**Background**
We outfit fire appliances and supply brigades and industrial fire crews. Our customers want a radio-controlled, battery-driven tracked robot with a water cannon. It goes where smoke, heat or risk of collapse keeps a crew out. It rides on the appliance's tail lift and works from the appliance's pump.

**Goals**
- Throw a jet or a fog, chosen remotely. With 8 bar at the inlet, deliver at least 28 litres a second and carry the jet 40 m.
- Aim at least 40 degrees to each side, and from 10 degrees below level to 75 above. The aim must hold without power.
- Stay upright on a level floor with the 8 bar jet at every such aim.
- Pull 1,500 N of hose and drive at 0.8 m/s or more.
- Work for two hours at an average draw of 1.4 kW.
- On a stop command, loss of supply or a control failure, brake the tracks and shut off the water.
- Let a workshop change the battery without removing the cannon.

**Constraints**
- 120 robots a year.
- At most 850 mm wide and 1,450 mm long, with the cannon facing ahead and the hose coupling fitted.
- At most 380 kg without water.
- At least 100 mm of clearance between the tracks when standing level.
- Water inlet thread G2 1/2, facing aft, for the customer's coupling.
- 48 V electrical system, to suit the appliances' chargers.
- Pump surges reach 12 bar. The waterway must stand this, and the cannon's structure must stand 1,600 N of push-back.
- Electrical enclosures to IP65. The robot meets mud, rubble, falling water and radiant heat, also while its own water is shut off.

The designer's answer:

**Holding the bow down**

The jet decides the layout, so I start there. A nozzle opening of about 1,100 mm² passing 32 litres a second gives about 30 m/s. The recoil is 32 kg/s x 30 m/s = 960 N. I put x = 0 under the middle road wheel, with the bow toward minus x. The tilt axis is at x = -145 and 652 mm up, and the robot would tip about its rear road wheels at x = 230. A level jet turns it with 960 x 0.652 = 626 N m. At 15 degrees down, the lowest aim I allow, the lever is 0.727 m and the moment 698 N m.

My mass tally gives about 342 kg, plus 5.5 kg of water, with the centre of mass near x = 11. The weight then holds 347.5 x 9.81 x 0.219 = 747 N m. On paper that is 1.07 times the need, but from tallied masses and without the rear springs' squat, so the tail legs named below must give the reserve.

I considered moving the cannon aft. A level jet's lever is its height, so nothing changes there. At 15 degrees down, 100 mm would save 25 N m, but about 20 kg moving with it would cost 20 N m. So I put weight forward instead. The 24 kg battery lies in the bow over a 12.7 mm skid plate, the idlers are steel, and about 20 kg of steel weights stand around the battery and under the front cover. Without those weights some 110 N m would be lost and the lowest aim would tip the robot. A margin of 1.5 would need about 52 kg more in the nose, or 394 kg in all, which breaks the mass limit.

The tail is kept light. Rear lid, drive box walls and drive housings are aluminium, and the sprockets are dished.

**Hull and running gear**

The hull is a welded tub 330 mm wide: 9.5 mm S355 sides, a 4.8 mm belly folded from one blank, and a 9.5 mm deck frame. At 120 a year, laser-cut plate needs no dies. Sides and deck are drilled and tapped after welding, so distortion does not move the bearing and post holes.

Rigid axles would be simpler, but one stone would then lift a whole track. The middle and rear wheels therefore trail on 127 mm arms with coil-over dampers. The first wheel and the idler share one crank, whose stiff spring holds it on its rebound stop. I estimate 224 N m there against 199 from the drive's rated pull and the wheel load, so the track should stay taut in reverse. The price is a front station that hardly yields to blows from below. For these, crank and bearings are yet to be calculated.

Road wheels are pairs of 140 mm aluminium discs, one on each side of the track's guide horns, on sealed 6204 bearings. The idler slides on a square shank with 30 mm of adjustment, set by an M16 bolt.

**Pulling the hose**

Eleven teeth at 72.8 mm pitch give the sprocket an effective radius of 127.5 mm. Towing 1,500 N plus a tenth of the weight as rolling drag needs 1,836 / 2 x 0.1275 = 117 N m at each sprocket. Each 1.5 kW motor with its 40:1 right-angle reducer is rated at 160 N m. At 75 rpm the robot does 1.0 m/s.

The reducer is good for 220 N m, but the motor can peak at 300. Its maker must confirm that as a short-time load, or the drivers' current be capped. At that peak the 30 mm shaft end sees under 90 MPa at its keyseat, or 270 with a notch factor of 3; tempered 42CrMo4 yields in shear at about 370. Two 6208 bearings, 70 mm apart, carry the sprocket's overhang.

**Water through two turning joints**

I carry the water through the middle of both aiming joints, in 50 mm hollow spindles, rather than through hoses that loop and kick. The nozzle's centre line crosses both the pan and the tilt axis, so recoil puts no torque on either drive.

For tilt, 11 kg of head and water at no more than 0.25 m needs 27 N m. For pan, about 18 kg at 0.2 m on a 20 degree side slope needs 12 N m. Both drives are rated at 80 N m.

An all-planetary drive from 3,000 rpm to 8 degrees a second would need about 2,250:1 and a brake. A 25:1 gear motor with an 88-tooth worm wheel gives 2,200:1, and its 3 degree worm locks itself. Pan uses the same worm and motor with 56 teeth. At full motor speed they give about 13 and 8 degrees a second.

With 1,600 N of recoil at 15 degrees down, the pan spindle's foot sees 1,600 x 0.248 = 397 N m, or about 1.0 kN on the worst of its twelve M6, plus 0.3 kN from 12 bar; even class 50 screws yield only at 4.2 kN. The tilt joint sits 112 mm to the side of the jet, so its nearer 61812 bearing carries 1,600 x 93 / 32 = 4.7 kN. In the pan joint the recoil's level part, 1,545 N, loads the upper bearing with 1,545 x 219 / 57 = 5.9 kN. Water at 12 bar also pushes each joint apart with 1.2 x 2,827 mm² = 3.4 kN. For such thin bearings the combination needs a test.

A 24 V actuator slides a sleeve 25 mm along the barrel to change fog into jet. Its 500 N against seal drag and water force is also still to be tested.

Riser, elbow and tilt housing are sand-cast A356, since their curved waterways suit a core. The pan housing is milled from a block. In the 6 mm elbow wall, 12 bar gives 1.2 x 64 / 12 = 6.4 MPa. Recoil governs: 1,600 N x 0.212 m / 21.4 cm³ bends it with 16 MPa, and A356 yields at about 80 even as cast.

**Heat, wiring and stopping**

The covers and turret are 4 mm A356 castings. Laminated covers would be lighter, but their resin would face the fire dry whenever the water is shut. A small spray head on the elbow wets covers and tracks while the main valve is open. It misses the nose, so nothing relies on it.

One trunk cable reaches the cannon through a conduit with a sliding reserve. That rules out endless rotation, so a stop screw ends the pan at 45 degrees each way.

The stop button, a dead supply or the board's watchdog opens the contactor and the water relay. Spring-applied brakes then hold the tracks, and a return spring shuts the main valve in 2 s.

**Building and opening it**

The hull is welded, machined and painted, then gets arms, posts and drives. Each track goes on from the side together with its loose sprocket, and the outer wheel discs follow. The riser stays on the bridge between the two hatches. To change the battery, the cannon is turned aside, the front cover slides off forward, the front lid's sixteen M8 come out, and the lid is unplugged, lifted and moved forward from under the riser's head. The lid is heavy, at about 14 kg with its control box and weight. The rear hatch takes longer, because the feed pipe must be unbolted first.

**The targets, one by one**

- Width and length: met, 734 and 1,275 mm, or 1,288 with the idlers run fully out.
- Mass: 342 kg by tally, to be weighed; the tail legs named below must keep within the 38 kg left under the limit.
- Clearance: met, 122 mm standing level. It shrinks as the suspension compresses.
- Jet and fog, flow and throw: 32 litres a second expected; all to be tested.
- Aim: met, 45 degrees each way and -15 to 85. Holding without power rests on the worms; to be tested under vibration.
- Upright at 8 bar on a level floor: to be tested, by weighing and a tilt test. With the hose slack I calculate 747 against 698 N m, a margin of only 1.07. On the tail legs named below it becomes 1,176 against 960 x 0.688 = 660 N m at the worst aim.
- Hose pull and speed: met by the drives, 117 of 160 N m and 1.0 m/s, on a floor that gives a grip of 1,500 / 3,355 = 0.45. At the inlet's height the pull alone turns the robot with 1,500 x 0.385 = 578 N m, so for the full pull the hose is strapped to the towing jaw, 220 mm up, where it is 330 N m.
- Running time: to be tested. With 5 Ah cells, 13 in series and 12 abreast, the pack would hold 13 x 3.6 x 60 = 2,808 Wh, or 2.0 h when new, with no reserve for ageing. The hatch lets no larger case through, so the pack has 5.8 Ah cells of the same size, whose maker must confirm the 160 A peak: 13 x 3.6 x 69.6 = 3,257 Wh, or 2.3 h when new. The pack must be replaced once it holds less than 2,800 Wh, or 86% of that.
- Stopping: provided for at the button, a dead supply and a hung processor; to be tested. A radio stop and a lost radio link aren't shown yet: both must drop the same relays.
- 12 bar and 1,600 N: the sections worked above hold; the spindles, with 2 mm of wall under their wheel keys, are still to be worked out; joints and bearings to be tested.
- IP65 and radiant heat: to be tested. The buyer must first name the heat's strength and duration; the bare polyamide conduit may need a shield.
- Battery access: provided for with the cannon turned aside; to be tried on the first robot, since the room above the pack is tight.
- Inlet thread and 48 V: met. Whether the appliances' chargers give the pack's 13 x 4.2 = 54.6 V is for the buyer to confirm.

The main weakness is stability outside the stated case. At 12 bar a level jet needs about 1,440 x 0.652 = 939 N m, which the weight does not hold. Nor does it hold full jet and full hose pull together, or the level jet on more than a slight upward slope. The control board therefore reads pressure, tilt and drive current, and trims the valve and the pull. A surge faster than the valve would rock the robot back onto the rear run of its tracks, and at a low aim the swing could carry it right over, so staying upright through a surge is missed. Before release the tail must therefore get two legs, driven down to the floor before the main valve opens, and the robot then stands still while it sprays. With their feet at x = 550 and 190 mm out on each side, the worst aim is 45 degrees aside and 15 down, over the line from a foot to the rear road wheel: the weight holds 347.5 x 9.81 x 0.345 = 1,176 N m, against 1,440 x 0.688 = 991 N m at 12 bar. Still to be worked out are a guide for each leg that takes the jet's sideways push at the foot, its fit in the 52 mm between hull and track, a drive that holds without power and can be wound up by hand, and a switch at each foot that frees the main valve. The model does not have the legs yet.

design.py (build123d, millimetres) builds the pieces and their assembly, and ends with product, the parts list, where each made piece names the folder of its shop programs. Its other words: bodies: what moves as one, the first standing still; joins: how the copies of a body hold; joints: a tree, each at 0 in the pose drawn; stops: copies that meet at the end of a range; loops: pins that close a linkage; couples: gears, screws, belts and cables; followers: pushed along until they touch; rolls: how it runs on the floor; springs: their two ends; cables: drawn only; order: each copy with the way it comes from, and how far; show: about six seconds of the product at work; along: threaded on before the wire is fixed; yearly: how many are made in a year; spec: the ratings, loads, sizes and flows of such a product; drives: what moves each axis; tools: tool points with their payload. Part 1 of 5:

FILE: design.py
"""Tracked firefighting robot with a motorised water monitor. The nose points to -x, the robot's left is -y."""
from collections import defaultdict
from functools import cache
from math import acos, asin, atan, atan2, cos, degrees, dist, hypot, pi, radians, sin, tan

from build123d import *


# Stock plate
FOIL, GAUGE, SHEET, PLATE, HEAVY, THICK, SLAB = 0.76, 3.04, 4.76, 6.35, 9.53, 12.7, 19.05
BEND_R, BELLY_R = 6, 9.5
GASKET, SQUEEZED = 1.5, 1.2  # each small lid is drawn down into its gasket by a fifth
FOAM, FOAM_SQUEEZED, STOP_RING = 6, 4, (8.4, 12)  # the welded hatch lids go down on steel rings; their foam takes up a bow of 1
PITCH = {3: 0.5, 4: 0.7, 5: 0.8, 6: 1, 8: 1.25, 10: 1.5, 12: 1.75, 14: 2, 16: 2}
CLEAR = {3: 3.4, 4: 4.5, 5: 5.5, 6: 6.6, 8: 9, 10: 11, 12: 13.5}
FINE = 1.5
PRESS, SLIP = 0.01, 0.05  # interference of a bearing's fast ring; play of a keyed hub
G_QUARTER, G_QUARTER_PITCH = 13.2, 1.337  # ISO 228 G1/4
G_HALF, G_HALF_PITCH = 21, 1.814  # ISO 228 G1/2
G_INLET, G_INLET_PITCH = 75.2, 2.309  # ISO 228 G2 1/2
GLAND_THREAD = 16  # EN 60423 M16 x 1.5

# Running gear: axes as (x, z); widths run outward from the track's centre plane
TRACK_Y, TRACK_W, BAND, TREAD, HORN, LINKS = 292, 150, 19, 13, 21, 32
CORDS = 4.5  # the steel cords over the running face; at this depth links and sprocket teeth both have a pitch of 72.8
ROAD_D, IDLER_D, CARRIER_D, ROAD_STEP = 140, 172, 102, 230
ROAD_Z = TREAD + BAND + ROAD_D / 2
ROADS = [(k * ROAD_STEP, ROAD_Z) for k in (-1, 0, 1)]
IDLER, CARRIER, SPROCKET = (-362, 233), (16, 357), (427, 217)
PIVOTS = [(-253, 259), *[(x - 92, 189) for x, _ in ROADS[1:]]]
TEETH, ROOT_R, TIP_R, WINDOWS, WINDOW_R = 11, 123, 150, 6, 75
DISH_D, DISH_HUB_D, DISH = 196, 104, 2
BACK_DISH_D, BACK_DISH = 232, 6  # the sprocket's inner face is hollowed to lighten the tail
HUB_D, HUB_W, HUB_SEAT, HUB_LAND, AXLE_D = 58, 44, 47 - PRESS, 16, 20  # two sealed 6204 bearings
CARRIER_HUB_D, CARRIER_SEAT, CARRIER_LAND, CARRIER_WEB_W = 45, 37 - PRESS, 26, 32  # two sealed 61904 bearings; the horns pass 7.5 over this hub
DISC_FLOOR = 47
DISC_IN, DISC_OUT, CAP_SEAT, CAP_H, TOMMY_HOLE = 30, 60, 53, 16, (6, 10)
HORN_PLAY, HORN_TAPER, TOOTH_SLOT = 2, 2.5, 24  # the discs stop the horns well before a tooth meets its slot's side
CAP_D, CAP_PCD, SMALL_CAP_D, SMALL_CAP_PCD, CAP_SINK = 80, 58, 68, 52, 4.5
PIVOT_IN, PIVOT_OUT, PIVOT_FLOOR, PIVOT_CAP_H = -28, 21, 12, 7
BUSH_SEAT, BUSH_L, PIVOT_SEAL, PIVOT_GREASE = -21.5, 14, (38, 48, 4), 225  # the seal's bore, diameter and width; the nipple's angle
STUB_D, BUSH_D, STUB_PCD, STUB_FLANGE, STUB_PILOT, STUB_SEAL = 30, 34, 60, 12, 8, 37
ARM_L, ARM_W, ARM_FLARE = dist(PIVOTS[1], ROADS[1]), 40, (56, 72)
STRUT_L, SOCKET_W, STRUT_FOOT, SOCKET_START, SOCKET_END = dist(ROADS[0], IDLER), 41.275, 73, 90, 143  # from the first road wheel's axis
SHANK_W, SHANK_PLAY, SHANK_START, SHANK_THREAD, GUIDE_AT, SLACKEN, TIGHTEN = 28.575, 0.2, 96, 30, 130, 12, 18
TENSION_BOLT, SPANNER_ROOM = (16, 50), 30
POST_X, POST_W, POST_Z, POST_H, POST_CROWN = (-62, 166), 41.275, 250, 66.675, 5
CARRIER_POST_W, CARRIER_SCREWS = 50.8, [(0, 12), (0, 31)]
POST_FOOT, POST_FOOT_DROP, POST_SCREW_X, DOWEL, POST_BORE, POST_BORES = (96, 88), 14, 35, (8, 20), (25, 105), [(0, 17), (0, 46)]
POST_SCREWS, POST_DOWELS = ([(way * POST_SCREW_X, z) for way in (-1, 1) for z in rows] for rows in ((-2, 30), (14,)))
LUG_OUT, POST_LUG_L, ARM_LUG_L = SLAB / 2 + PLATE, 26, 56
LUG_SPOT_D, LUG_SPOT = 20, 0.8  # spot faces under head and nut: the nut nips the lugs, seats on the screw's shoulder and leaves the damper's eye free
DAMPER_EYE_W = 18  # 1.05 of end play between welded lugs, whose gap strays by 0.9 at worst
EYE_PIN, EYE_PIN_L, EYE_THREAD = 10, 30, (8, 13)  # ISO 7379 shoulder screws; the front strut's 4.9 kN bend the ground shank with 200 MPa
TOP_EYES = [(POST_X[k] + way * (POST_W / 2 + POST_LUG_L), z) for k, way, z in ((0, -1, 287), (1, -1, 274), (1, 1, 295))]
LOW_EYES, LUG_ANGLES = [(-218, 167.5), (ROADS[1][0] + 16, 152), (ROADS[2][0] + 8, 159)], (138, 190, 195)
DAMPERS, TOP_SEAT, LOW_SEAT = [(162, 144), (164, 134), (148, 116)], 19, 42  # eye to eye, open and shut
RETAINER_H, RETAINER_LOCK, RETAINER_SPIGOT = 4, 2, 4.5  # a spring must be pressed 6.5 clear of its seat before the retainer comes out
# Diameter, wire, active coils and free length. The front spring holds the crank on its rubber rebound stop against more than the drive's
# rated pull, so the track stays taut in reverse. The others hold the hull level, and keep 6 and 5 of preload at full droop;
# the rear pair alone carries the robot short of its stops, and the soft middle pair leaves the bow's weight on the front wheels
SPRINGS = [(55, 9, 5.5, 122), (52, 6, 5.5, 109), (55, 7, 4, 92)]
SPRING_WIRE = "oil-tempered chrome-silicon wire EN 10270-2 FDSiCrV, 1850 MPa"  # the springs are shot-peened and preset

# Hull
HULL_Y, FLOOR_Z, DECK_Z, BOW_Z, TAIL_X = 165, 135, 300, 334, 540
INSIDE_Y, HULL_FACE = HULL_Y - HEAVY, HULL_Y - TRACK_Y
BELLY = [(-422, BOW_Z - 2), (-348, FLOOR_Z), (503, FLOOR_Z), (TAIL_X, 172), (TAIL_X, 268), (508, DECK_Z)]
FRAME_X, BULKHEAD_X, HATCH_Y, LID_Y, LID_SCREW_Y = (-400.5, 504.5), -47, 136, 163, 148
FRONT_HATCH, REAR_HATCH, LID_LAP, BOW_END = (-350, -48), (118, 476), 24, -296
BEAM_X, BEAM_W = 104, 25.4
SKID, SKID_Y, HULL_DRAIN_X = THICK, 160, -22  # the skid plate guards the battery from rubble, and holds the bow down against jet and hose
SKID_X, SKID_DRAIN, SKID_DRAIN_STEP = (BULKHEAD_X + BELLY[1][0]) / 2, 8, 240  # two holes drain the gap between skid plate and belly
LID_Z = DECK_Z + FOAM_SQUEEZED + PLATE
# Steel counterweights hold the bow down against the jet: wedges ahead of the battery, a plate on each side of it, and two under the front cover
WEIGHT_TOP, WEDGES, WEDGE_W, WEDGE_BACK, WEDGE_FOOT = DECK_Z - HEAVY - 7.5, 3, 101.6, -348, 160  # the deck's drill and tap run out above them
SIDE_WEIGHT_X, STUB_NOTCH, BOLT_NOTCH = (-346, -198), 62, 30
WEIGHT_PLATE, NOSE_WEIGHT_X, SENSOR_GAP, LID_WEIGHT = 25.4, -403, 176, (102, 192)
FRONT_BOX_X, FRONT_BOX = -165, (206, 220, 67)
SIDE_BOX_X, SIDE_BOX_Y, SIDE_BOX = 288, 88, (326, 94, 42)
RIM_H = {"Control": PLATE, "Drive": HEAVY}  # the aluminium rims are thicker, for their threads
RIM_W, RIM_SCREW, WALL_SET, GLAND_Y, GLAND_Z = 18, 12.5, 3, (-88, -60, 32, 60, 88), 41
RIM_PITCH = 100  # a lid's screws stand about so far apart all round its gasket
SOCKET_L, PLUG_END, LOOM_D, LOOM_SOCKET, LOOM_PLUG = 14, 40, 36, (10, 22), (14, 38)  # the connectors in the control box's walls and floor
FRONT_WAY, SIDE_WAY, TERMINAL_Z = (-105, 0), 300, 252  # cable holes
BATTERY_X, BATTERY, RAIL_Y, RAIL_W, RAIL_STEP = -199, (292, 266, 140), 128, 25.4, 200
BATTERY_WELL, BATTERY_SOCKET, BATTERY_PLUG, BATTERY_PLUG_X, JACK_STEP = (110, 104, 44), (30, 70, 14), (60, 88, 26), 90, 46
TAIL_Z, SWITCH_Y, CHARGE_Y, VENT_Y, CHARGE_STEP = 220, -122, -68, 110, 36
PANEL_HOLE, SWITCH_L = 22.5, 36  # IEC 60947-5-1
TOW_REACH, TOW_GAP, TOW_PIN, TOW_HOLE = 34, 36, 16, 16.5
BOARD_X, BOARD, BOARD_HOLES, STANDOFF = -196, (100, 160, 1.6), (90, 150), 10
RADIO, DRIVER, CONVERTER, CONTACTOR, FUSE = (44, 48, 26), (104, 54, 38), (84, 54, 32), (56, 56, 62), (84, 46, 44)
DRIVER_PLUG, CONVERTER_PLUG, HEADER_Z, HEADER_L, SHROUD, BARB = (42, 54, 20), (32, 44, 16), 24, 8, 2, 0.5
RADIO_AT, DRIVER_X, CONVERTER_X, CONTACTOR_AT, FUSE_AT, EAR = (-110, 56), 210, 376, (-70, 200), (35, 131), 6

# Final drive, from the hull's outer face: two 6208 bearings, DIN 6885 keys
DRIVE_D, DRIVE_SEAT, DRIVE_SPIGOT, DRIVE_PCD, DRIVE_FLANGE, FACE_SEAL = 40, 80 - 3 * PRESS, 90, 116, 11, 129  # the seats are tighter, since aluminium grows when warm
DRIVE_BEARINGS, DRIVE_BEARING_W, SEAL_AT, QUILL_D = (-8, 62), 18, 83, 30
SPROCKET_BORE, SPROCKET_END, SPROCKET_FLOOR, SPROCKET_CAP_D = 76, 154, 143, 71
SPROCKET_NECK = 55  # the lip seal's track
HUB_WAIST = (99, 15, 16)  # place, depth and width
HUB_KEY, QUILL_KEY = (12, 8, 40, 5, 116), (8, 7, 56, 4, -58)  # width, height, length, depth, place
REDUCER, REDUCER_NECK, MOTOR_W, MOTOR_L, MOTOR_HOLES = 110, 100, 100, 195, 82

# Covers and what they carry
COVER_PLAY = 1.2  # the covers tuck under the monitor's foot, and slide out without it coming off
WALL, DRAFT, TRIM, COVER_Z, SKIRT_Z, SEAM_X, COVER_Y = 4, 3, 8, 443, 402, 35, 133
NOSE_X, NOSE_END, NOSE_Z, ARCH_X, NOSE_SCREW = -428, -316, 336, -284, (110, 347)
CAMERA, RANGER, PROBE = (0, 381, 60), (62, 368, 30), (-54, 364, 12)  # y, z, thread
BEZEL = {60: 70, 30: 40, 12: 15}
SENSOR_L = 43  # short enough for the battery's lid to lift past
HUMP_Z, HUMP_Y, HUMP_END, HUMP_SKIRT, HUMP_STEP = 497, 178, 462, 375, (272, 303)
TURRET_X, TURRET_LEAN, TURRET_END, TURRET_NECK, TURRET_Y, TURRET_Z, TURRET_CHIN = 322, 52, 496, 446, 54, 618, 525
TURRET_DRAFT = 1
TURRET_SCREWS = [(x, y) for x, side in ((364, 20), (424, 34)) for y in (-side, side)]
TURRET_BOSS, BEACON_PCD, LENS_THREAD = 8, 50, 70
BEACON_X, REAR_CAMERA, REAR_CAMERA_L = 445, (462, 570), 44
STOP_AT = (430, 590)  # the stop button, on the turret's right side, clear of tracks and hose
AERIAL, AERIAL_Z, AERIAL_HOLE, AERIAL_SINK = (408, 157), 465, 36, 22
BRACKET_X, BRACKET_Y, COVER_SCREW_Z = 366, SIDE_BOX_Y + SIDE_BOX[1] / 2 - RIM_SCREW, 410
CONDUIT, CONDUIT_HOLE, LABEL_X = (163, -83), 36, 192
# The conduit's loop is 390 from grommet to gland
CONDUIT_D, CONDUIT_RIBS, CONDUIT_ARCH = 26, 40, [(173, -88, 501), (257, -38, 560), (202, 48, 527)]
# The trunk slides in the conduit, and draws up to 120 from a bight under the rear cover, so the pan never pulls on its plug
TRUNK_BIGHT = [(120, -98, 378), (200, -110, 378), (260, -114, 379), (285, -105, 385), (296, -84, 398), (285, -63, 411), (260, -54, 415), (230, -61, 408), (200, -76, 402), (174, -83, 413)]

# Feed pipe
PIPE_D, PIPE_WALL, PIPE_Z, PIPE_END, COLLAR_X, COLLAR_W = 76.2, 3, 385, 496, 491, 12
RISER_D, RISER_WALL, RISER_FOOT, RISER_HEAD, RISER_SCREWS, DRAIN_Z, PORT_Y = 100, 8, (106, 196, 13), (162, 19), (80, 168), 332, 56
FLANGE_X, FLANGE_D, FLANGE_SCREWS, FLANGE_EAR, FLANGE_PAD, FLANGE_SEAL, PIPE_PILOT = 110, 100, 112, 13, 24, 81, 4
SADDLE_X, SADDLE_Y = 478, 58
MAIN_VALVE_X, MAIN_VALVE_L, MAIN_VALVE_BORE, NIPPLE_NECK, NIPPLE_THREAD, GAUGE_Z, GAUGE_L = 372, 80, 63, 14, 18, 398, 48
PIPE_JOINTS = [MAIN_VALVE_X + way * (MAIN_VALVE_L / 2 + NIPPLE_NECK) for way in (-1, 1)]

# Monitor: heights from its foot; the head's lengths from the tilt axis
PAN_X, PAN_ANGLE, TILT_ANGLE = SEAM_X, -18, 39
PAN_SWING, ELEVATION = 45, (-15, 85)
PAN_STOP_Z, PAN_STOP_R, PAN_DOG, NOTCH_Z, STOP_SLEEVE_D = 84, 34.8, 7, 14.5, 77
FOOT_D, FOOT_H, FOOT_PCD, FOOT_SCREWS = 150, 8, 128, 12
WATER_D, SPINDLE_D, SWIVEL_SEAT, SWIVEL_W, SPIGOT_D, SPIGOT_L = 50, 60, 78 - PRESS, 10, 70, 9  # 61812 bearings
CORD, GROOVE_W, GROOVE_DEPTH = 3, 4.15, 2.4  # ISO 3601 groove
LEAD_IN, SEAL_PLAY, SPINDLE_LAND = (1, 30), 0.3, 66  # a seal's lead-in, a side and in degrees; the play of a bore that turns on a seal
WEAR_D, WEAR_L, WEAR_AT, WEAR_PRESS = 64, 10, 4, 0.06  # the stainless sleeves on which the water seals run, so far past the inner bearings
WEATHER_SEALS, WEEP_D, WEEP_R = (16, 4), 3, 34.8  # the grooves of the rings that keep spray out of pan and tilt; the weep holes
MODULE, HELIX, BACKLASH, WORM_D, PAN_TEETH, TILT_TEETH, WHEEL_W, WHEEL_FACE = 1.5, 3, 0.12, 28, 56, 88, 22, 16
WORM_LEAD = pi * MODULE / cos(radians(HELIX))
PAN_CENTRES, TILT_CENTRES = ((n * WORM_LEAD / pi + WORM_D) / 2 for n in (PAN_TEETH, TILT_TEETH))
WHEEL_KEY, THROAT = (8, 5, 22, 3), 0.6  # two low keys to DIN 6885-3 in each wheel; the hollow of its rim
WORM_FRONT, WORM_BACK, WORM_SEAT, WORM_PCD, WORM_L, WORM_TAIL, WORM_SET = 54, 64, 32 - PRESS, 44, 36, 92, 4  # two 7002 bearings, face to face and shimmed at assembly
WORM_SEAL = 5  # the floor of the lip seal in the worm cap
WORM_CAP_H, SQUARE_CAP_D = 8, 62
PAN_WHEEL_Z, PAN_TOP_BEARING, PAN_BOTTOM, PAN_TOP, PAN_D, PAN_THREAD, WORM_BOX = 54, 90, 22, 122, 102, 92, 46
PAN_PCD, PAN_BOLTS, GREASE = 90, range(-15, 196, 42), (0, -64)
TILT_X, TILT_Z, TILT_Y, ELBOW_D, ELBOW_WALL, ELBOW_R, ELBOW_FLANGE = -180, 209, -112, 76, 6, 59, 10
TILT_FLANGE_D, TILT_PCD, TILT_BOLTS = 116, 100, range(57, 292, 39)
TILT_WHEEL_Z, DRUM_D, DRUM_FACE, DRUM_BORE, WORM_BARREL = 35, 160, 10, 138, 56
GREASE_PLUGS = (-16, 26)
CAST_DRAFT, CAST_STOCK = 1.5, 2.5
RING_PCD, RING_SCREWS, LIMIT_ANGLES, LIMIT_LIFT = 147, 11, (261, 284), 3
RING_THREAD = 6.8  # the topmost hole stops short of the worm's bore
TRIP_START = LIMIT_ANGLES[0] + ELEVATION[0] - 4  # a switch sees its trip bolt 4 degrees before they are in line
RING_START = TRIP_START + 180 / RING_SCREWS
ADAPTER_L, GEARHEAD, GEARHEAD_HOLES, GEARMOTOR_D, GEARMOTOR_L = 40, 70, 56, 64, 178
OUTLET, OUTLET_D, OUTLET_PCD, BARREL_D, BARREL_END, SPIDER_AT = 66, 88, 76, 66, 266, 154
COLLAR_AT, SLEEVE_AT, SLEEVE_END, BELL_D, FOG_TEETH, STROKE = 88, 178, 294, 122, 24, 25
ACTUATOR_Y, ACTUATOR_PINS, PIN_SEATS, SPACER_D, EYE_W = -78, (100, 258), (43, 59), (22, 14), 12
GUIDE_RINGS, GUIDE_RING_D, GUIDE_RING_W, SLIDE_D = (204, 256), 63, 6, 65.6  # the sleeve runs on two PTFE rings, clear of the barrel
SPRAY_Y, SPRAY_BOSS, VALVE_H = -88, 114, 60
JUNCTION, JUNCTION_Y, JUNCTION_Z, JUNCTION_SCREWS, JUNCTION_FEET = (96, 104, 42), 58, 84, (84, 92), 44
JUNCTION_SEAL, JUNCTION_SEAT = (6, 2), (9.9, 1.6)  # an O-ring round each of the box's two screws, and its seat in the pad, keep the spray out
TOP_GLANDS, FRONT_GLANDS = (-24, 0, 24), (-26, 0, 26)
# A clip on the tilt drum's back holds the actuator's cable near the tilt axis; its loop stays slack at full lift and off the tracks
CLIP_DROP, CLIP_REACH, CLIP_W, CLIP_D, CLIP_BORE, CLIP_TAB = 55, 15, 15, 12, 7, 1.6  # DIN 3016-1
ACTUATOR_LOOP = [(-106, 86, 70), (-138, 84, 38), (-164, 48, 30), (-172, 6, 68)]


def polar(radius, angle, centre=(0, 0)):
    return centre[0] + radius * cos(radians(angle)), centre[1] + radius * sin(radians(angle))


def heading(a, b):
    return degrees(atan2(b[1] - a[1], b[0] - a[0]))


def circle_of(pcd, count, start=45):
    return [polar(pcd / 2, start + 360 * k / count) for k in range(count)]


def corners(length, width):
    return [(x * length / 2, y * width / 2) for x in (-1, 1) for y in (-1, 1)]


def level(z, way=1):
    return Plane((0, 0, z), (1, 0, 0), (0, 0, way))


def facing_x(x, way=1):
    """Its own x and y are the piece's y and z; y is mirrored when it faces -x."""
    return Plane((x, 0, 0), (0, way, 0), (way, 0, 0))


def outline(points, plane=Plane.XY, inset=0):
    """A closed sketch through (x, y) or (x, y, corner radius)."""
    clockwise = sum(a[0] * b[1] - a[1] * b[0] for a, b in zip(points, [*points[1:], points[0]])) < 0
    with BuildSketch() as sketch:
        with BuildLine():
            Polyline([p[:2] for p in points[::-1 if clockwise else 1]], close=True)
        make_face()
        for x, y, radius in (p for p in points if len(p) == 3):
            fillet(sketch.vertices().sort_by_distance((x, y, 0))[0], radius)
        if inset:
            offset(amount=-inset, kind=Kind.INTERSECTION)
    return plane * sketch.face()


def turned(*points, plane=Plane.XY, mode=Mode.ADD):
    """Revolves a half section of (diameter, z) or (diameter, z, chamfer) about the plane's normal."""
    flat, section = [Vector(p[0] / 2, p[1]) for p in points], []
    for k, (p, here) in enumerate(zip(points, flat)):
        section += [here + (other - here).normalized() * p[2] for other in (flat[k - 1], flat[(k + 1) % len(flat)])] if len(p) == 3 else [here]
    revolve(plane * outline([(v.X, v.Y) for v in section], Plane.XZ), Axis(plane.origin, plane.z_dir), mode=mode)


def boss(plane, points, d, height, mode=Mode.ADD):
    with Locations(*[plane * Pos(x, y, height / 2) for x, y in points]):
        Cylinder(d / 2, abs(height), mode=mode)


def drilled(plane, points, d, depth):
    boss(plane, points, d, -depth, Mode.SUBTRACT)


def tapped(plane, points, d, depth):
    """Blind threads; the core hole runs three pitches deeper."""
    drilled(plane, points, d, depth)
    drilled(plane, points, round(d - PITCH[d] + 0.01, 1), depth + 3 * PITCH[d])


def pad(plane, length, width, height, radius=0, at=(0, 0), mode=Mode.ADD):
    with BuildSketch(plane) as sketch:
        with Locations(at):
            if 2 * radius == min(length, width):
                SlotOverall(max(length, width), 2 * radius, rotation=90 * (width > length))
            elif radius:
                RectangleRounded(length, width, radius)
            else:
                Rectangle(length, width)
    extrude(sketch.sketch, height, mode=mode)


def folded(line, thickness, plane, radius=BEND_R):
    """The section of a bent sheet whose metal lies to the left of the line."""
    ways = [heading(a, b) for a, b in zip(line, line[1:])]
    near, far = [line[0]], [polar(thickness, ways[0] + 90, line[0])]
    for corner, before, after in zip(line[1:], ways, ways[1:]):
        turn = (after - before + 180) % 360 - 180
        near.append((*corner, radius + thickness * (turn > 0)))
        far.append((*polar(thickness / cos(radians(turn / 2)), before + 90 + turn / 2, corner), radius + thickness * (turn < 0)))
    return outline([*near, line[-1], polar(thickness, ways[-1] + 90, line[-1]), *far[::-1]], plane)


def groove(d, z, depth=GROOVE_DEPTH, width=GROOVE_W):
    return (d, z), (d - 2 * depth, z), (d - 2 * depth, z + width), (d, z + width)


def face_groove(d, z, plane=Plane.XY):
    turned((d, z), (d + 2 * GROOVE_W, z), (d + 2 * GROOVE_W, z + GROOVE_DEPTH), (d, z + GROOVE_DEPTH), plane=plane, mode=Mode.SUBTRACT)


def drafted(low, high, reach):
    """A section that is widest at the parting, where its second coordinate is 0."""
    swell = reach * tan(radians(CAST_DRAFT))
    return [(low, -reach), (low - swell, 0), (low, reach), (high, reach), (high + swell, 0), (high, -reach)]


def keyseat(d, width, height, length, depth, z, way=1):
    pad(facing_x(way * d / 2, way), width, length, -depth, width / 2, (0, z), Mode.SUBTRACT)


def keyway_top(d, key):
    return d / 2 + key[1] - key[3] + 0.3


ORIGIN = [(0, 0)]


# Hull: a welded steel tub with two sealed lids, which carry three electrical boxes

def lid_screws(hatch):
    first, last = hatch[0] - LID_LAP / 2, hatch[1] + LID_LAP / 2
    start = max(first, BOW_END + 18)
    sides = [(start + (last - start) * k / 4, y) for k in range(5) for y in (-LID_SCREW_Y, LID_SCREW_Y)]
    return sides + [(x, s * y) for x, row in ((first, (42, 126) if start > first else (82,)), (last, (82,))) for y in row for s in (-1, 1)]


def box_screws(box):
    length, width = (side - 2 * RIM_SCREW for side in box[:2])
    count, rows = (round(side / RIM_PITCH) for side in box[:2])
    sides = [(length * (k / count - 0.5), y * width / 2) for k in range(count + 1) for y in (-1, 1)]
    return sides + [(x * length / 2, width * (k / rows - 0.5)) for k in range(1, rows) for x in (-1, 1)]


def ears(unit, at=(0, 0), angle=0):
    return [polar(unit[0] / 2 + EAR, angle + a, at) for a in (0, 180)]


@cache
def make_hull_side():
    with BuildPart() as p:
        extrude(outline([(BELLY[0][0] - 1, BOW_Z), *[(*c, BELLY_R + SHEET) for c in BELLY[1:-1]], BELLY[-1], (BOW_END, DECK_Z), (NOSE_END, BOW_Z)]), HEAVY)
        face = level(HEAVY)
        drilled(face, [SPROCKET], DRIVE_SPIGOT, HEAVY)
        drilled(face, [polar(DRIVE_PCD / 2, a, SPROCKET) for a in range(0, 360, 90)], 8, HEAVY)
        drilled(face, [polar(DRIVE_PCD / 2, a, SPROCKET) for a in range(45, 360, 90)], CLEAR[8], HEAVY)
        drilled(face, PIVOTS, STUB_D + 0.3, HEAVY)
        drilled(face, [polar(STUB_PCD / 2, a, c) for c in PIVOTS for a in range(45, 360, 90)], 8, HEAVY)
        for stations, pattern, d in ((POST_X, POST_SCREWS, CLEAR[10]), (POST_X, POST_DOWELS, DOWEL[0] - PRESS), (CARRIER[:1], CARRIER_SCREWS, CLEAR[10])):
            drilled(face, [(middle + x, POST_Z + z) for middle in stations for x, z in pattern], d, HEAVY)
    return p.part


@cache
def make_belly():
    with BuildPart() as p:
        extrude(folded(BELLY, SHEET, Plane.XZ, BELLY_R), INSIDE_Y, both=True)
        tail = facing_x(TAIL_X)
        drilled(tail, [(SWITCH_Y, TAIL_Z), (CHARGE_Y, TAIL_Z), (VENT_Y, TAIL_Z)], PANEL_HOLE, SHEET)
        drilled(level(FLOOR_Z, -1), [(HULL_DRAIN_X, 0)], 10, SHEET)
        drilled(tail, [(CHARGE_Y + y, TAIL_Z + z) for y, z in corners(CHARGE_STEP, CHARGE_STEP)], 4, SHEET)
    return p.part


@cache
def make_skid_plate():
    with BuildPart() as p:
        pad(Plane.XY, BULKHEAD_X - BELLY[1][0], 2 * SKID_Y, SKID, 20, (SKID_X, 0))
        drilled(level(SKID), [(SKID_X + way * SKID_DRAIN_STEP / 2, 0) for way in (-1, 1)], SKID_DRAIN, SKID)
    return p.part


def bow_inside(z):
    """(x, z) on the inner face of the sloping bow."""
    slope = radians(heading(BELLY[1], BELLY[0]))
    return BELLY[1][0] + SHEET / sin(slope) + (z - FLOOR_Z) / tan(slope), z


@cache
def make_bow_weight():
    with BuildPart() as p:
        extrude(outline([bow_inside(WEIGHT_TOP), bow_inside(WEDGE_FOOT), (WEDGE_BACK, WEDGE_FOOT), (WEDGE_BACK, WEIGHT_TOP)]), WEDGE_W)
    return p.part


@cache
def make_side_weight():
    (front, back), low, stub = SIDE_WEIGHT_X, FLOOR_Z + SHEET + THICK, PIVOTS[0]
    with BuildPart() as p:  # it stands on the battery rail; the notch leaves the front stub's holes free
        pad(Plane.XY, back - front, WEIGHT_TOP - low, SLAB, 4, ((front + back) / 2, (low + WEIGHT_TOP) / 2))
        pad(Plane.XY, STUB_NOTCH, STUB_NOTCH, SLAB, 6, stub, Mode.SUBTRACT)
    return p.part


@cache
def make_nose_weight():
    half = [(INSIDE_Y - 10, DECK_Z), (INSIDE_Y, DECK_Z + 10), (INSIDE_Y, 364, 14), (118, 368, 10), (SENSOR_GAP / 2 + 8, 396), (SENSOR_GAP / 2, 396), (SENSOR_GAP / 2, BOW_Z, 12)]
    with BuildPart() as p:  # the sensors and their nuts pass between its horns; the clipped corners clear the deck's seams, and drain the bow
        extrude(outline(half + [(-c[0], *c[1:]) for c in half[::-1]]), WEIGHT_PLATE)
    return p.part


@cache
def make_lid_weight():
    front = FRONT_HATCH[0] - LID_LAP
    with BuildPart() as p:  # its notches let a socket reach the lid's bolts
        pad(Plane.XY, *LID_WEIGHT, WEIGHT_PLATE, 4, (front + LID_WEIGHT[0] / 2, 0))
        for x, y in lid_screws(FRONT_HATCH):
            if x < FRONT_HATCH[0] and abs(y) < LID_WEIGHT[1] / 2:
                pad(Plane.XY, 2 * (x - front) + BOLT_NOTCH, BOLT_NOTCH, WEIGHT_PLATE, BOLT_NOTCH / 2, (front, y), Mode.SUBTRACT)
    return p.part


@cache
def make_bow_lip():
    with BuildPart() as p:
        pad(Plane.XY, THICK, 2 * INSIDE_Y, SHEET, at=(THICK / 2, 0))
    return p.part


@cache
def make_deck_frame():
    """Its threads are drilled and tapped once the hull is welded and its seams are dressed."""
    with BuildPart() as p:
        pad(Plane.XY, FRAME_X[1] - FRAME_X[0], 2 * INSIDE_Y, HEAVY, at=(sum(FRAME_X) / 2, 0))
        for hatch in (FRONT_HATCH, REAR_HATCH):  # the bridge between them carries the monitor
            pad(Plane.XY, hatch[1] - hatch[0], 2 * HATCH_Y, HEAVY, 6, (sum(hatch) / 2, 0), Mode.SUBTRACT)
            drilled(level(HEAVY), lid_screws(hatch), 8, HEAVY)
        drilled(level(HEAVY), [(PAN_X + x, y) for x, y in corners(*RISER_SCREWS)], 10, HEAVY)
        pad(Plane.XY, 52, 22, HEAVY, 8, FUSE_AT, Mode.SUBTRACT)
        drilled(level(HEAVY), ears(FUSE, FUSE_AT), 4, HEAVY)
    return p.part


@cache
def make_bulkhead():
    low, high = FLOOR_Z + SHEET, DECK_Z - HEAVY
    with BuildPart() as p:
        half = [(INSIDE_Y - 10, low), (INSIDE_Y, low + 10), (INSIDE_Y, high - 10), (INSIDE_Y - 10, high)]
        extrude(outline(half + [(-y, z) for y, z in half[::-1]]), SHEET)
        pad(Plane.XY, 110, 116, SHEET, 12, (0, high), Mode.SUBTRACT)
        drilled(level(SHEET), ears(CONTACTOR, CONTACTOR_AT), 4, SHEET)
    return p.part


@cache
def make_crossbeam():
    with BuildPart() as p:
        Box(BEAM_W, 2 * INSIDE_Y, BEAM_W)
        drilled(level(BEAM_W / 2), [(x - BEAM_X, y) for x, y in lid_screws(REAR_HATCH) if x < REAR_HATCH[0]], CLEAR[8], 10)  # room for the deck's drill and tap
    return p.part


@cache
def make_battery_rail():
    with BuildPart() as p:
        pad(Plane.XY, RAIL_STEP + 40, RAIL_W, THICK)
        drilled(level(THICK), [(x * RAIL_STEP / 2, 0) for x in (-1, 1)], 8, THICK)
    return p.part


def lug(reach, base, nose_r, hole, thickness):
    """An eye at the origin whose square foot lies at x = reach."""
    pad(Plane.XY, reach, 2 * nose_r, thickness, at=(reach / 2, 0))
    pad(Plane.XY, reach - nose_r - 2, base, thickness, at=((reach + nose_r + 2) / 2, 0))
    boss(Plane.XY, ORIGIN, 2 * nose_r, thickness)
    drilled(level(thickness), ORIGIN, hole, thickness)


@cache
def make_tow_lug():
    with BuildPart() as p:
        lug(TOW_REACH, 70, 22, TOW_HOLE, HEAVY)
    return p.part


def hatch_plate(hatch, thickness, hole=CLEAR[8]):
    pad(Plane.XY, hatch[1] - hatch[0] + 2 * LID_LAP, 2 * LID_Y, thickness, 8, (sum(hatch) / 2, 0))
    drilled(level(thickness), lid_screws(hatch), hole, thickness)
    for s in (-1, 1) * (hatch[0] < BOW_END):  # it lies between the raised bow sides
        pad(Plane.XY, 200, 40, thickness, 4, (BOW_END - 97, s * (INSIDE_Y + 19)), Mode.SUBTRACT)


def hatch_gasket(hatch):
    with BuildPart() as p:
        hatch_plate(hatch, FOAM, STOP_RING[1])
        pad(Plane.XY, hatch[1] - hatch[0], 2 * HATCH_Y, FOAM, 6, (sum(hatch) / 2, 0), Mode.SUBTRACT)
    return p.part


@cache
def make_front_gasket():
    return hatch_gasket(FRONT_HATCH)


@cache
def make_rear_gasket():
    return hatch_gasket(REAR_HATCH)


@cache
def make_front_lid():
    with BuildPart() as p:
        hatch_plate(FRONT_HATCH, PLATE)
        drilled(level(PLATE), [FRONT_WAY], LOOM_D + 0.5, PLATE)
        drilled(level(PLATE), [(BOARD_X + x, y) for x, y in corners(*BOARD_HOLES)], 3, PLATE)
        drilled(level(PLATE), [e for s in (-1, 1) for e in ears(RADIO, (RADIO_AT[0], s * RADIO_AT[1]), 90)], 4, PLATE)
    return p.part


@cache
def make_rear_lid():
    with BuildPart() as p:
        hatch_plate(REAR_HATCH, PLATE)
        for y in (-SIDE_BOX_Y, SIDE_BOX_Y):
            pad(Plane.XY, 40, 66, PLATE, 10, (SIDE_WAY, y), Mode.SUBTRACT)
            drilled(level(PLATE), ears(DRIVER, (DRIVER_X, y)) + ears(CONVERTER, (CONVERTER_X, y)), 4, PLATE)
    return p.part


def wall_line(box):
    """Two of these angles, end to side, make a box."""
    x, y = box[0] / 2 - WALL_SET, box[1] / 2 - WALL_SET
    return [(-x + SHEET, -y), (x, -y), (x, y)]


@cache
def make_control_box_wall():
    with BuildPart() as p:
        extrude(folded(wall_line(FRONT_BOX), SHEET, Plane.XY), FRONT_BOX[2])
        drilled(facing_x(FRONT_BOX[0] / 2 - WALL_SET), [(y, GLAND_Z) for y in GLAND_Y], GLAND_THREAD, SHEET)
    return p.part


@cache
def make_drive_box_wall():
    with BuildPart() as p:
        extrude(folded(wall_line(SIDE_BOX), SHEET, Plane.XY), SIDE_BOX[2])
    return p.part


def box_plate(box, thickness, hole, opening):
    with BuildPart() as p:
        pad(Plane.XY, box[0], box[1], thickness, 5)
        drilled(level(thickness), box_screws(box), hole, thickness)
        if opening:
            pad(Plane.XY, box[0] - 2 * RIM_W, box[1] - 2 * RIM_W - 2, thickness, 4, mode=Mode.SUBTRACT)
    return p.part


@cache
def make_control_box_rim():
    return box_plate(FRONT_BOX, RIM_H["Control"], 5, True)


@cache
def make_control_box_gasket():
    return box_plate(FRONT_BOX, GASKET, CLEAR[5], True)


@cache
def make_control_box_lid():
    return box_plate(FRONT_BOX, SHEET, CLEAR[5], False)


@cache
def make_drive_box_rim():
    return box_plate(SIDE_BOX, RIM_H["Drive"], 5, True)


@cache
def make_drive_box_gasket():
    return box_plate(SIDE_BOX, GASKET, CLEAR[5], True)


@cache
def make_drive_box_lid():
    return box_plate(SIDE_BOX, SHEET, CLEAR[5], False)


SIDE_LID_Z = LID_Z + SIDE_BOX[2] + RIM_H["Drive"] + SQUEEZED + SHEET
NOSE_FACE = Plane((NOSE_X - NOSE_Z * tan(radians(DRAFT)), 0, 0), (0, -1, 0), (-cos(radians(DRAFT)), 0, sin(radians(DRAFT))))
TAIL_FACE = Plane((HUMP_END + (HUMP_SKIRT - TRIM) * tan(radians(DRAFT)), 0, 0), (0, 1, 0), (cos(radians(DRAFT)), 0, sin(radians(DRAFT))))


def behind(face, height):
    """(x, z) on the inside of a cover's drafted end."""
    point = face.from_local_coords((0, height, -WALL))
    return point.X, point.Z


AERIAL_LINE = [behind(TAIL_FACE, COVER_SCREW_Z - 12), behind(TAIL_FACE, AERIAL_Z), (BRACKET_X, behind(TAIL_FACE, AERIAL_Z)[1]), (BRACKET_X, SIDE_LID_Z)]


@cache
def make_nose_plate():
    with BuildPart() as p:
        half = [(126, BOW_Z + 0.7), (126, 358, 6), (96, 372, 10), (84, 398, 20), (36, 422, 20)]
        extrude(outline(half + [(-c[0], *c[1:]) for c in half[::-1]]), PLATE)
        for y, z, d in (CAMERA, RANGER, PROBE):
            drilled(level(PLATE), [(-y, z)], d + 0.5, PLATE)
        drilled(level(PLATE), [(s * NOSE_SCREW[0], NOSE_SCREW[1]) for s in (-1, 1)], 6, PLATE)
    return p.part


@cache
def make_aerial_bracket():
    reach, top = AERIAL[1] - BRACKET_Y, level(AERIAL_LINE[1][1])
    with BuildPart() as p:
        extrude(folded(AERIAL_LINE, PLATE, Plane.XZ, PLATE + 1), reach + 11, both=True)
        with BuildSketch(level(SIDE_LID_Z)):  # an ear on each side, so that one bracket serves left and right
            with Locations((AERIAL[0], 0)):
                Rectangle(120, 44)
                RectangleRounded(24, 2 * reach + 22, 6)
        extrude(amount=AERIAL_Z, mode=Mode.INTERSECT)
        drilled(top, [(AERIAL[0], s * reach) for s in (-1, 1)], 10, PLATE)
        drilled(top, [(SIDE_BOX_X + SIDE_BOX[0] / 2 - RIM_SCREW, 0)], 11, 2 * PLATE)  # lets the driver reach a lid screw
        drilled(TAIL_FACE, [(0, COVER_SCREW_Z)], 6, WALL + PLATE + 1)
    return p.part


# Covers and turret: thin aluminium castings, which stand the fire's radiation dry, when the main valve is shut and the spray with it.

def mirrored(half):
    return half + [(c[0], -c[1], *c[2:]) for c in half[::-1]]


def crowned(plan, side, base, radius, inset):
    """A drafted plan outline under a side profile, rounded along its shoulders."""
    with BuildPart() as p:
        extrude(outline(mirrored(plan), level(base - TRIM), inset), 180, taper=DRAFT)
        extrude(outline(side, Plane.XZ, inset), 2 * HUMP_Y, both=True, mode=Mode.INTERSECT)
        walls = [f for f in p.faces() if 0.02 < f.normal_at().Z < 0.08]
        roof = [e for f in p.faces() if f.normal_at().Z > 0.3 for e in f.edges()]
        fillet([e for f in walls for e in f.edges() if e in roof], radius - inset)
    return p.part


@cache
def front_skin(inset):
    """The front cover as a solid; inset by the wall it is the room inside."""
    bell = [(HULL_Y + 1.5, NOSE_Z - 30), (HULL_Y - 2, 372, 20), (122, 377, 26), (66, 444, 84)]
    with BuildPart() as nose:
        extrude(outline(bell + [(-c[0], *c[1:]) for c in bell[::-1]], facing_x(NOSE_X - 10), inset), 140)
        split(bisect_by=NOSE_FACE.offset(-inset), keep=Keep.BOTTOM)
        split(bisect_by=Plane((NOSE_END, 0, NOSE_Z), z_dir=TAIL_FACE.z_dir).offset(-inset), keep=Keep.BOTTOM)
        ends = nose.faces().sort_by(Axis.X)
        fillet([e for e in ends[0].edges() + ends[-1].edges() if e.bounding_box().max.Z > NOSE_Z], 15 - inset)
    plan = [(-400, 94), (-30, COVER_Y + 2, 900), (120, COVER_Y + 2)]
    side = [(-377, 300), (-377, 414), (-200, COVER_Z, 900), (SEAM_X + 30, COVER_Z), (SEAM_X + 30, 300)]
    with BuildPart() as p:
        add(nose.part)
        add(crowned(plan, side, NOSE_Z, 18, inset))
        split(bisect_by=level(NOSE_Z - TRIM))
        fillet([p.edges().sort_by_distance((NOSE_END, y, NOSE_Z + 14))[0] for y in (-100, 100)], 6 + inset)
    return p.part


@cache
def rear_skin(inset):
    plan = [(-60, COVER_Y), (235, COVER_Y, 90), (320, HUMP_Y, 70), (HUMP_END, HUMP_Y, 26)]
    side = [(SEAM_X - 30, 300), (SEAM_X - 30, COVER_Z), (245, COVER_Z, 50), (303, HUMP_Z, 30), (520, HUMP_Z), (520, 300)]
    return crowned(plan, side, HUMP_SKIRT, 18, inset)


FRONT_ARCH = [(ARCH_X, 300), (ARCH_X, SKIRT_Z, 14), (100, SKIRT_Z), (100, 300)]
REAR_ARCH = [(-30, 340), (-30, SKIRT_Z), (HUMP_STEP[0], SKIRT_Z, 14), (HUMP_STEP[1], HUMP_SKIRT - TRIM), (HUMP_STEP[1], 340)]
RISER_NOTCH, PIPE_NOTCH, COVER_SLOT = FOOT_D - 7, PIPE_D + 12, (34, 7)
STRAP_NOTCH = (2 * SADDLE_Y + 28, 44, 5)  # lets the cover slide aft over the pipe strap's ears


@cache
def front_casting():
    with BuildPart() as p:
        add(front_skin(0))
        add(front_skin(WALL), mode=Mode.SUBTRACT)
        split(bisect_by=facing_x(SEAM_X - 0.5, -1))
        split(bisect_by=level(NOSE_Z))
        extrude(outline(FRONT_ARCH, Plane.XZ), HUMP_Y, both=True, mode=Mode.SUBTRACT)
    return p.part


@cache
def make_front_cover():
    with BuildPart() as p:
        add(front_casting())
        drilled(level(COVER_Z), [(PAN_X, 0)], RISER_NOTCH, WALL)
        for y, z, d in (CAMERA, RANGER, PROBE):
            drilled(NOSE_FACE, [(-y, z)], BEZEL[d] + 1, WALL)
        drilled(NOSE_FACE, [(s * NOSE_SCREW[0], NOSE_SCREW[1]) for s in (-1, 1)], CLEAR[6], WALL)
    return p.part


def tail_openings():
    with BuildSketch(TAIL_FACE) as sketch:
        with Locations((0, PIPE_Z - PIPE_NOTCH / 2)):
            SlotOverall(2 * PIPE_NOTCH, PIPE_NOTCH, rotation=90)
        with Locations((0, HUMP_SKIRT)):
            RectangleRounded(*STRAP_NOTCH)
        with Locations(*[(s * BRACKET_Y, COVER_SCREW_Z - 11) for s in (-1, 1)]):
            SlotOverall(*COVER_SLOT, rotation=90)
    return sketch.sketch


@cache
def rear_casting():
    with BuildPart() as p:
        add(rear_skin(0))
        add(rear_skin(WALL), mode=Mode.SUBTRACT)
        split(bisect_by=facing_x(SEAM_X + 0.5))
        split(bisect_by=level(HUMP_SKIRT))
        extrude(outline(REAR_ARCH, Plane.XZ), HUMP_Y + 1, both=True, mode=Mode.SUBTRACT)
    return p.part


@cache
def make_rear_cover():
    with BuildPart() as p:
        add(rear_casting())
        drilled(level(COVER_Z), [(PAN_X, 0)], RISER_NOTCH, WALL)
        drilled(level(COVER_Z), [CONDUIT], CONDUIT_HOLE, WALL)
        drilled(level(HUMP_Z), [(AERIAL[0], s * AERIAL[1]) for s in (-1, 1)], AERIAL_HOLE, AERIAL_SINK)
        drilled(level(HUMP_Z), TURRET_SCREWS, CLEAR[4], WALL)
        drilled(level(HUMP_Z), [(AERIAL[0], 0)], AERIAL_HOLE, WALL)
        extrude(tail_openings(), -WALL, mode=Mode.SUBTRACT)
    return p.part


def turret_draft(z):
    return (z - TURRET_CHIN) * tan(radians(TURRET_DRAFT))

STOP_SEAT = Plane((STOP_AT[0], TURRET_Y - turret_draft(STOP_AT[1]), STOP_AT[1]), (1, 0, 0), (0, *polar(1, TURRET_DRAFT)))


def turret_block(inset):
    def plan(z, flare=0):
        front = TURRET_X + TURRET_LEAN * (z - HUMP_Z) / (TURRET_Z - HUMP_Z)
        return outline(mirrored([(front, 30, 18), (front / 2 + 222, TURRET_Y, 40), (TURRET_END, TURRET_Y, 8)]), level(z), inset - flare + turret_draft(z))

    with BuildPart() as p:
        loft([plan(HUMP_Z), plan(TURRET_Z - inset)] if inset else [plan(HUMP_Z, 5), plan(HUMP_Z + 3, 2), plan(HUMP_Z + 9), plan(TURRET_Z - 4), plan(TURRET_Z - 1, -1), plan(TURRET_Z, -4)], ruled=True)
    return p.part


def turret_skin(inset):
    with BuildPart() as p:
        add(turret_block(inset))
        chin = [(TURRET_NECK, 470), (TURRET_NECK, TURRET_CHIN, 22), (520, TURRET_CHIN + 4), (520, 470)]
        extrude(outline(chin, Plane.XZ, -inset), 2 * TURRET_Y, both=True, mode=Mode.SUBTRACT)
    return p.part


CAMERA_POSTS = [Plane((REAR_CAMERA[0], s * TURRET_Y, REAR_CAMERA[1]), (1, 0, 0), (0, s, 0)) for s in (-1, 1)]
TURRET_ROOF = Plane((BEACON_X, 0, TURRET_Z))


@cache
def turret_casting():
    reach, rise = CAMERA[2] / 2 + 4 - TURRET_Y, TURRET_Z - 3 - REAR_CAMERA[1]
    with BuildPart() as room:
        add(turret_skin(WALL))
        split(bisect_by=level(HUMP_Z + WALL))
        ends = room.edges().group_by(Axis.Z)
        fillet(ends[0] + ends[-1], 2.5)
    with BuildPart() as p:
        add(turret_skin(0))
        add(room.part, mode=Mode.SUBTRACT)
        boss(level(HUMP_Z), TURRET_SCREWS, 11, TURRET_BOSS)
        pad(level(HUMP_Z), 60, 50, WALL, 10, (AERIAL[0] - 2, 0), Mode.SUBTRACT)
        for side in CAMERA_POSTS:  # they hold the camera between two sunk screws
            boss(side.offset(-4), ORIGIN, 16, reach)
            pad(side.offset(-4), 16, rise, reach, at=(0, side.y_dir.Z * rise / 2))
        boss(TURRET_ROOF, circle_of(BEACON_PCD, 3, 0), 11, -TURRET_BOSS)
    return p.part


@cache
def make_turret():
    with BuildPart() as p:
        add(turret_casting())
        drilled(level(HUMP_Z, -1), TURRET_SCREWS, 4, TURRET_BOSS)
        drilled(facing_x(TURRET_END), [(0, REAR_CAMERA[1])], CAMERA[2] + 2, 2 * WALL)
        for side in CAMERA_POSTS:
            drilled(side, ORIGIN, 10, TURRET_Y - CAMERA[2] / 2 - 6)
            drilled(side, ORIGIN, CLEAR[5], TURRET_Y)
        drilled(STOP_SEAT, ORIGIN, PANEL_HOLE, WALL + 1)
        drilled(TURRET_ROOF, circle_of(BEACON_PCD, 3, 0), 4, TURRET_BOSS)
        drilled(TURRET_ROOF, ORIGIN, 20.5, WALL)
    return p.part


@cache
def make_rating_plate():
    with BuildPart() as p:
        pad(Plane.XY, 56, 92, FOIL, 3)
    return p.part


# Feed pipe: a cast riser under the monitor, and a stainless spool with the main valve, which unbolts from it to free the rear hatch

RISER_H, SPOT_FACE = COVER_Z - DECK_Z, 1.6
BRANCH = Plane((FLANGE_X - PAN_X, 0, PIPE_Z - DECK_Z), (0, 1, 0), (1, 0, 0))
GAUGE_PORT, DRAIN_PORT = (Plane((0, way * PORT_Y, z - DECK_Z), (1, 0, 0), (0, way, 0)) for way, z in ((1, GAUGE_Z), (-1, DRAIN_Z)))
RISER_PORTS = [(GAUGE_PORT, 26, G_QUARTER, G_QUARTER_PITCH), (DRAIN_PORT, 18, 10, 1)]  # face, boss, thread and pitch
FLANGE_HOLES = circle_of(FLANGE_SCREWS, 2, 0)


def oval_flange(plane):
    flank = degrees(acos((FLANGE_D - 2 * FLANGE_EAR) / FLANGE_SCREWS))
    ear, crown = FLANGE_D / 2 / cos(radians(flank)), FLANGE_D / 2 / sin(radians(flank))
    return outline([(ear, 0, FLANGE_EAR), (0, crown, FLANGE_D / 2), (-ear, 0, FLANGE_EAR), (0, -crown, FLANGE_D / 2)], plane)


@cache
def riser_skin():
    """The casting's outside, with its machining stock."""
    (length, width, height), neck = RISER_FOOT, PIPE_D / 2 - PIPE_WALL + RISER_WALL
    face = drafted(BRANCH.origin.X - FLANGE_PAD, BRANCH.origin.X + CAST_STOCK, FLANGE_SCREWS / 2 + FLANGE_EAR + 1)
    with BuildPart() as foot:
        extrude(outline([(*c, 10) if c[1] else c for c in drafted(-length / 2, length / 2, width / 2)]), RISER_D, both=True)
        extrude(outline(drafted(-CAST_STOCK, height + SPOT_FACE, width / 2 + 1), Plane.ZY), length, both=True, mode=Mode.INTERSECT)
    with BuildPart() as head:
        boss(Plane.XY, ORIGIN, RISER_HEAD[0], 2 * RISER_H)
        extrude(outline(drafted(RISER_H - RISER_HEAD[1], RISER_H + CAST_STOCK, RISER_HEAD[0] / 2 + 1), Plane.ZY), length, both=True, mode=Mode.INTERSECT)
    with BuildPart() as flange:
        extrude(oval_flange(BRANCH), BRANCH.origin.X, both=True)
        extrude(outline([*face[2:], face[0], (face[0][0] - 1, -neck, 4), (0, -neck), (0, neck), (face[0][0] - 1, neck, 4)]), RISER_H, mode=Mode.INTERSECT)
    with BuildPart() as p:
        boss(Plane.XY, ORIGIN, RISER_D, RISER_H)
        add([foot.part, head.part])
        fillet([e for e in p.edges().filter_by(GeomType.ELLIPSE) if abs(hypot(*tuple(e @ 0.3)[:2]) - RISER_D / 2) < 0.01], 4)
        for port, d, _, _ in RISER_PORTS:
            turned((0, SPOT_FACE), (d, SPOT_FACE), (d + 3, -10), (0, -10), plane=port)
        fillet([e for e in p.edges().filter_by(GeomType.BSPLINE) if (e @ 0.5 - GAUGE_PORT.origin).length < 20], 3)
        add(flange.part)
    return p.part


@cache
def riser_waterway():
    bore, floor, roof = RISER_D - 2 * RISER_WALL, RISER_FOOT[2] + 5, RISER_H - RISER_HEAD[1] + 1
    with BuildPart() as p:
        turned((0, floor), (bore, floor, 3), (bore, roof, 3), (0, roof))
        boss(BRANCH, ORIGIN, PIPE_D - 2 * PIPE_WALL, -BRANCH.origin.X)
    return p.part


@cache
def make_riser():
    ledge, top = RISER_H - WALL, level(RISER_H)
    with BuildPart() as p:  # both covers lie on its ledge, under the monitor's foot
        add(riser_skin())
        turned((0, 0), (2 * RISER_FOOT[1], 0), (2 * RISER_FOOT[1], ledge), (RISER_NOTCH - 1, ledge), (RISER_NOTCH - 1, RISER_H), (0, RISER_H), mode=Mode.INTERSECT)
        split(bisect_by=BRANCH, keep=Keep.BOTTOM)
        add(riser_waterway(), mode=Mode.SUBTRACT)
        drilled(top, ORIGIN, SPINDLE_D, RISER_HEAD[1])
        lead_in(level(RISER_H, -1), SPINDLE_D)
        tapped(top, circle_of(FOOT_PCD, FOOT_SCREWS), 6, 13)
        drilled(BRANCH, ORIGIN, PIPE_D + 0.4, PIPE_PILOT + 1)
        face_groove(FLANGE_SEAL, -GROOVE_DEPTH, BRANCH)
        tapped(BRANCH, FLANGE_HOLES, 10, 17)
        drilled(level(RISER_FOOT[2]), corners(*RISER_SCREWS), CLEAR[10], RISER_FOOT[2])
        boss(level(RISER_FOOT[2]), corners(*RISER_SCREWS), 18, SPOT_FACE + 2, Mode.SUBTRACT)
        for port, d, thread, _ in RISER_PORTS:
            boss(port, ORIGIN, d + 2, 2 * SPOT_FACE, Mode.SUBTRACT)
            drilled(port, ORIGIN, thread, PORT_Y / 3)
    return p.part


@cache
def make_pipe_flange():
    with BuildPart() as p:  # 12 bar and the hose's pull load each of its two M10 with 4.5 kN
        extrude(oval_flange(Plane.XY), HEAVY)
        drilled(level(HEAVY), ORIGIN, PIPE_D + 0.2, HEAVY)
        drilled(level(HEAVY), FLANGE_HOLES, CLEAR[10], HEAVY)
    return p.part


def pipe_length(length):
    with BuildPart() as p:
        boss(Plane.XY, ORIGIN, PIPE_D, length)
        drilled(level(length), ORIGIN, PIPE_D - 2 * PIPE_WALL, length)
    return p.part


@cache
def make_feed_pipe():
    return pipe_length(PIPE_JOINTS[0] - FLANGE_X + PIPE_PILOT)


@cache
def make_inlet_pipe():
    return pipe_length(PIPE_END - PIPE_JOINTS[1])


@cache
def make_valve_nipple():
    end = NIPPLE_NECK + NIPPLE_THREAD
    with BuildPart() as p:
        turned((PIPE_D - 2 * PIPE_WALL, 0), (PIPE_D, 0), (PIPE_D, NIPPLE_NECK - 6), (71, NIPPLE_NECK - 6), (71, NIPPLE_NECK), (G_INLET, NIPPLE_NECK), (G_INLET, end, 1.5), (MAIN_VALVE_BORE, end, 0.5), (MAIN_VALVE_BORE, 7))
    return p.part


@cache
def make_inlet_nipple():
    socket = PIPE_END - COLLAR_X
    with BuildPart() as p:
        turned((63, socket), (PIPE_D + 0.3, socket), (PIPE_D + 0.3, 0, 0.5), (100, 0, 1), (100, COLLAR_W, 1), (71, COLLAR_W), (71, COLLAR_W + 6), (G_INLET, COLLAR_W + 6), (G_INLET, COLLAR_W + 26, 1.5), (63, COLLAR_W + 26, 0.5))
    return p.part


@cache
def make_saddle_post():
    height = PIPE_Z - SHEET - LID_Z
    with BuildPart() as p:
        pad(Plane.XY, SLAB, SLAB, height)
        tapped(level(height), ORIGIN, 6, 14)
    return p.part


STRAP_R, STRAP_W, STRAP_END = 5, 20, SADDLE_Y + 11
STRAP_ANGLE = degrees(acos((SHEET + STRAP_R) / (PIPE_D / 2 + SHEET + STRAP_R)))
STRAP_KNEE = polar(PIPE_D / 2 + SHEET + STRAP_R, 90 - STRAP_ANGLE)


@cache
def make_pipe_strap():
    with BuildPart() as p:
        with BuildSketch(Plane.XZ):
            with BuildLine():
                for lift in (0, SHEET):
                    toe, knee = (STRAP_KNEE[0], lift), polar(PIPE_D / 2 + lift, 90 - STRAP_ANGLE)
                    Line((STRAP_END, toe[1]), toe)
                    TangentArc(toe, knee, tangent=(-1, 0))
                    TangentArc((0, PIPE_D / 2 + lift), knee, tangent=(1, 0))
                Line((STRAP_END, 0), (STRAP_END, SHEET))
                mirror(about=Plane.YZ)
            make_face()
        extrude(amount=STRAP_W / 2, both=True)
        drilled(level(SHEET), circle_of(2 * SADDLE_Y, 2, 0), CLEAR[6], SHEET)
    return p.part


# Running gear: twin discs on live axles, in welded arms that swing on fixed stubs

def wheel_disc(d, cap_d, pcd, hub_d=HUB_D):
    with BuildPart() as p:
        turned((AXLE_D, HUB_W / 2, 0.5), (27, HUB_W / 2), (27, HUB_W / 2 + 2), (hub_d, HUB_W / 2 + 2, 1), (hub_d, DISC_IN), (d, DISC_IN, 2), (d, DISC_OUT, 2.5),
               (d - 17, DISC_OUT), (d - 22, DISC_OUT - 3), (cap_d + 9, DISC_OUT - 3, 0.5), (cap_d + 9, CAP_SEAT), (CLEAR[10], CAP_SEAT), (CLEAR[10], DISC_FLOOR), (AXLE_D, DISC_FLOOR))
        tapped(level(CAP_SEAT), circle_of(pcd, 4), 4, 11)
    return p.part


@cache
def make_road_wheel():
    return wheel_disc(ROAD_D, CAP_D, CAP_PCD)


@cache
def make_idler_wheel():
    return wheel_disc(IDLER_D, CAP_D, CAP_PCD)


@cache
def make_carrier_roller():
    with BuildPart() as p:
        add(wheel_disc(CARRIER_D, SMALL_CAP_D, SMALL_CAP_PCD, CARRIER_HUB_D))
        drilled(facing_x(CARRIER_D / 2), [(0, (DISC_IN + DISC_OUT) / 2)], *TOMMY_HOLE)  # a pin spanner holds it here while its bolt is tightened
    return p.part


def cap(d, pcd, height, hollow, nose=0):
    with BuildPart() as p:
        turned((0, hollow), (38, hollow), (38, 0), (d, 0, 0.5), (d, height, 1), *([(40, height), (40, height + nose, 1)] if nose else []), (0, height + nose))
        drilled(level(height), circle_of(pcd, 4), CLEAR[4], height)
        drilled(level(height), circle_of(pcd, 4), 8, CAP_SINK)
    return p.part


@cache
def make_wheel_cap():
    return cap(CAP_D, CAP_PCD, CAP_H, 11)


@cache
def make_carrier_cap():
    return cap(SMALL_CAP_D, SMALL_CAP_PCD, CAP_H, 11)


@cache
def make_pivot_cap():
    return cap(CAP_D, CAP_PCD, PIVOT_CAP_H, 4.5)


@cache
def make_sprocket_cap():
    return cap(SPROCKET_CAP_D, CAP_PCD, PIVOT_CAP_H, 3, nose=8)


@cache
def make_sprocket_gasket():
    with BuildPart() as p:  # keeps water out of the keyway, which runs under the lip seal
        boss(Plane.XY, ORIGIN, SPROCKET_CAP_D, GASKET)
        drilled(level(GASKET), ORIGIN, 46, GASKET)
        drilled(level(GASKET), circle_of(CAP_PCD, 4), CLEAR[4], GASKET)
    return p.part


def axle(land):
    end = DISC_FLOOR - 1
    half = [(26, land / 2), (AXLE_D + PRESS, land / 2), (AXLE_D + PRESS, HUB_W / 2 - 1), (AXLE_D - SLIP, HUB_W / 2), (AXLE_D - SLIP, end, 1), (0, end)]
    with BuildPart() as p:
        turned(*mirrored(half))
        for way in (-1, 1):
            tapped(level(way * end, way), ORIGIN, 10, 16)
    return p.part


@cache
def make_wheel_axle():
    return axle(HUB_LAND)


@cache
def make_carrier_axle():
    return axle(CARRIER_LAND)


def bearing_hub(d, seat, land, shoulder):
    end = HUB_W / 2
    with BuildPart() as p:
        turned((seat, -end, 0.8), (d, -end, 1), (d, end, 1), (seat, end, 0.8), (seat, land / 2), (shoulder, land / 2), (shoulder, -land / 2), (seat, -land / 2))
    return p.part


@cache
def make_wheel_hub():
    return bearing_hub(HUB_D, HUB_SEAT, HUB_LAND, 41)


@cache
def make_carrier_hub():
    return bearing_hub(CARRIER_HUB_D, CARRIER_SEAT, CARRIER_LAND, 34)


PIVOT_NIPPLE = Plane((*polar(CAP_D / 2, PIVOT_GREASE), (BUSH_SEAT + PIVOT_FLOOR) / 2), z_dir=(*polar(1, PIVOT_GREASE), 0))
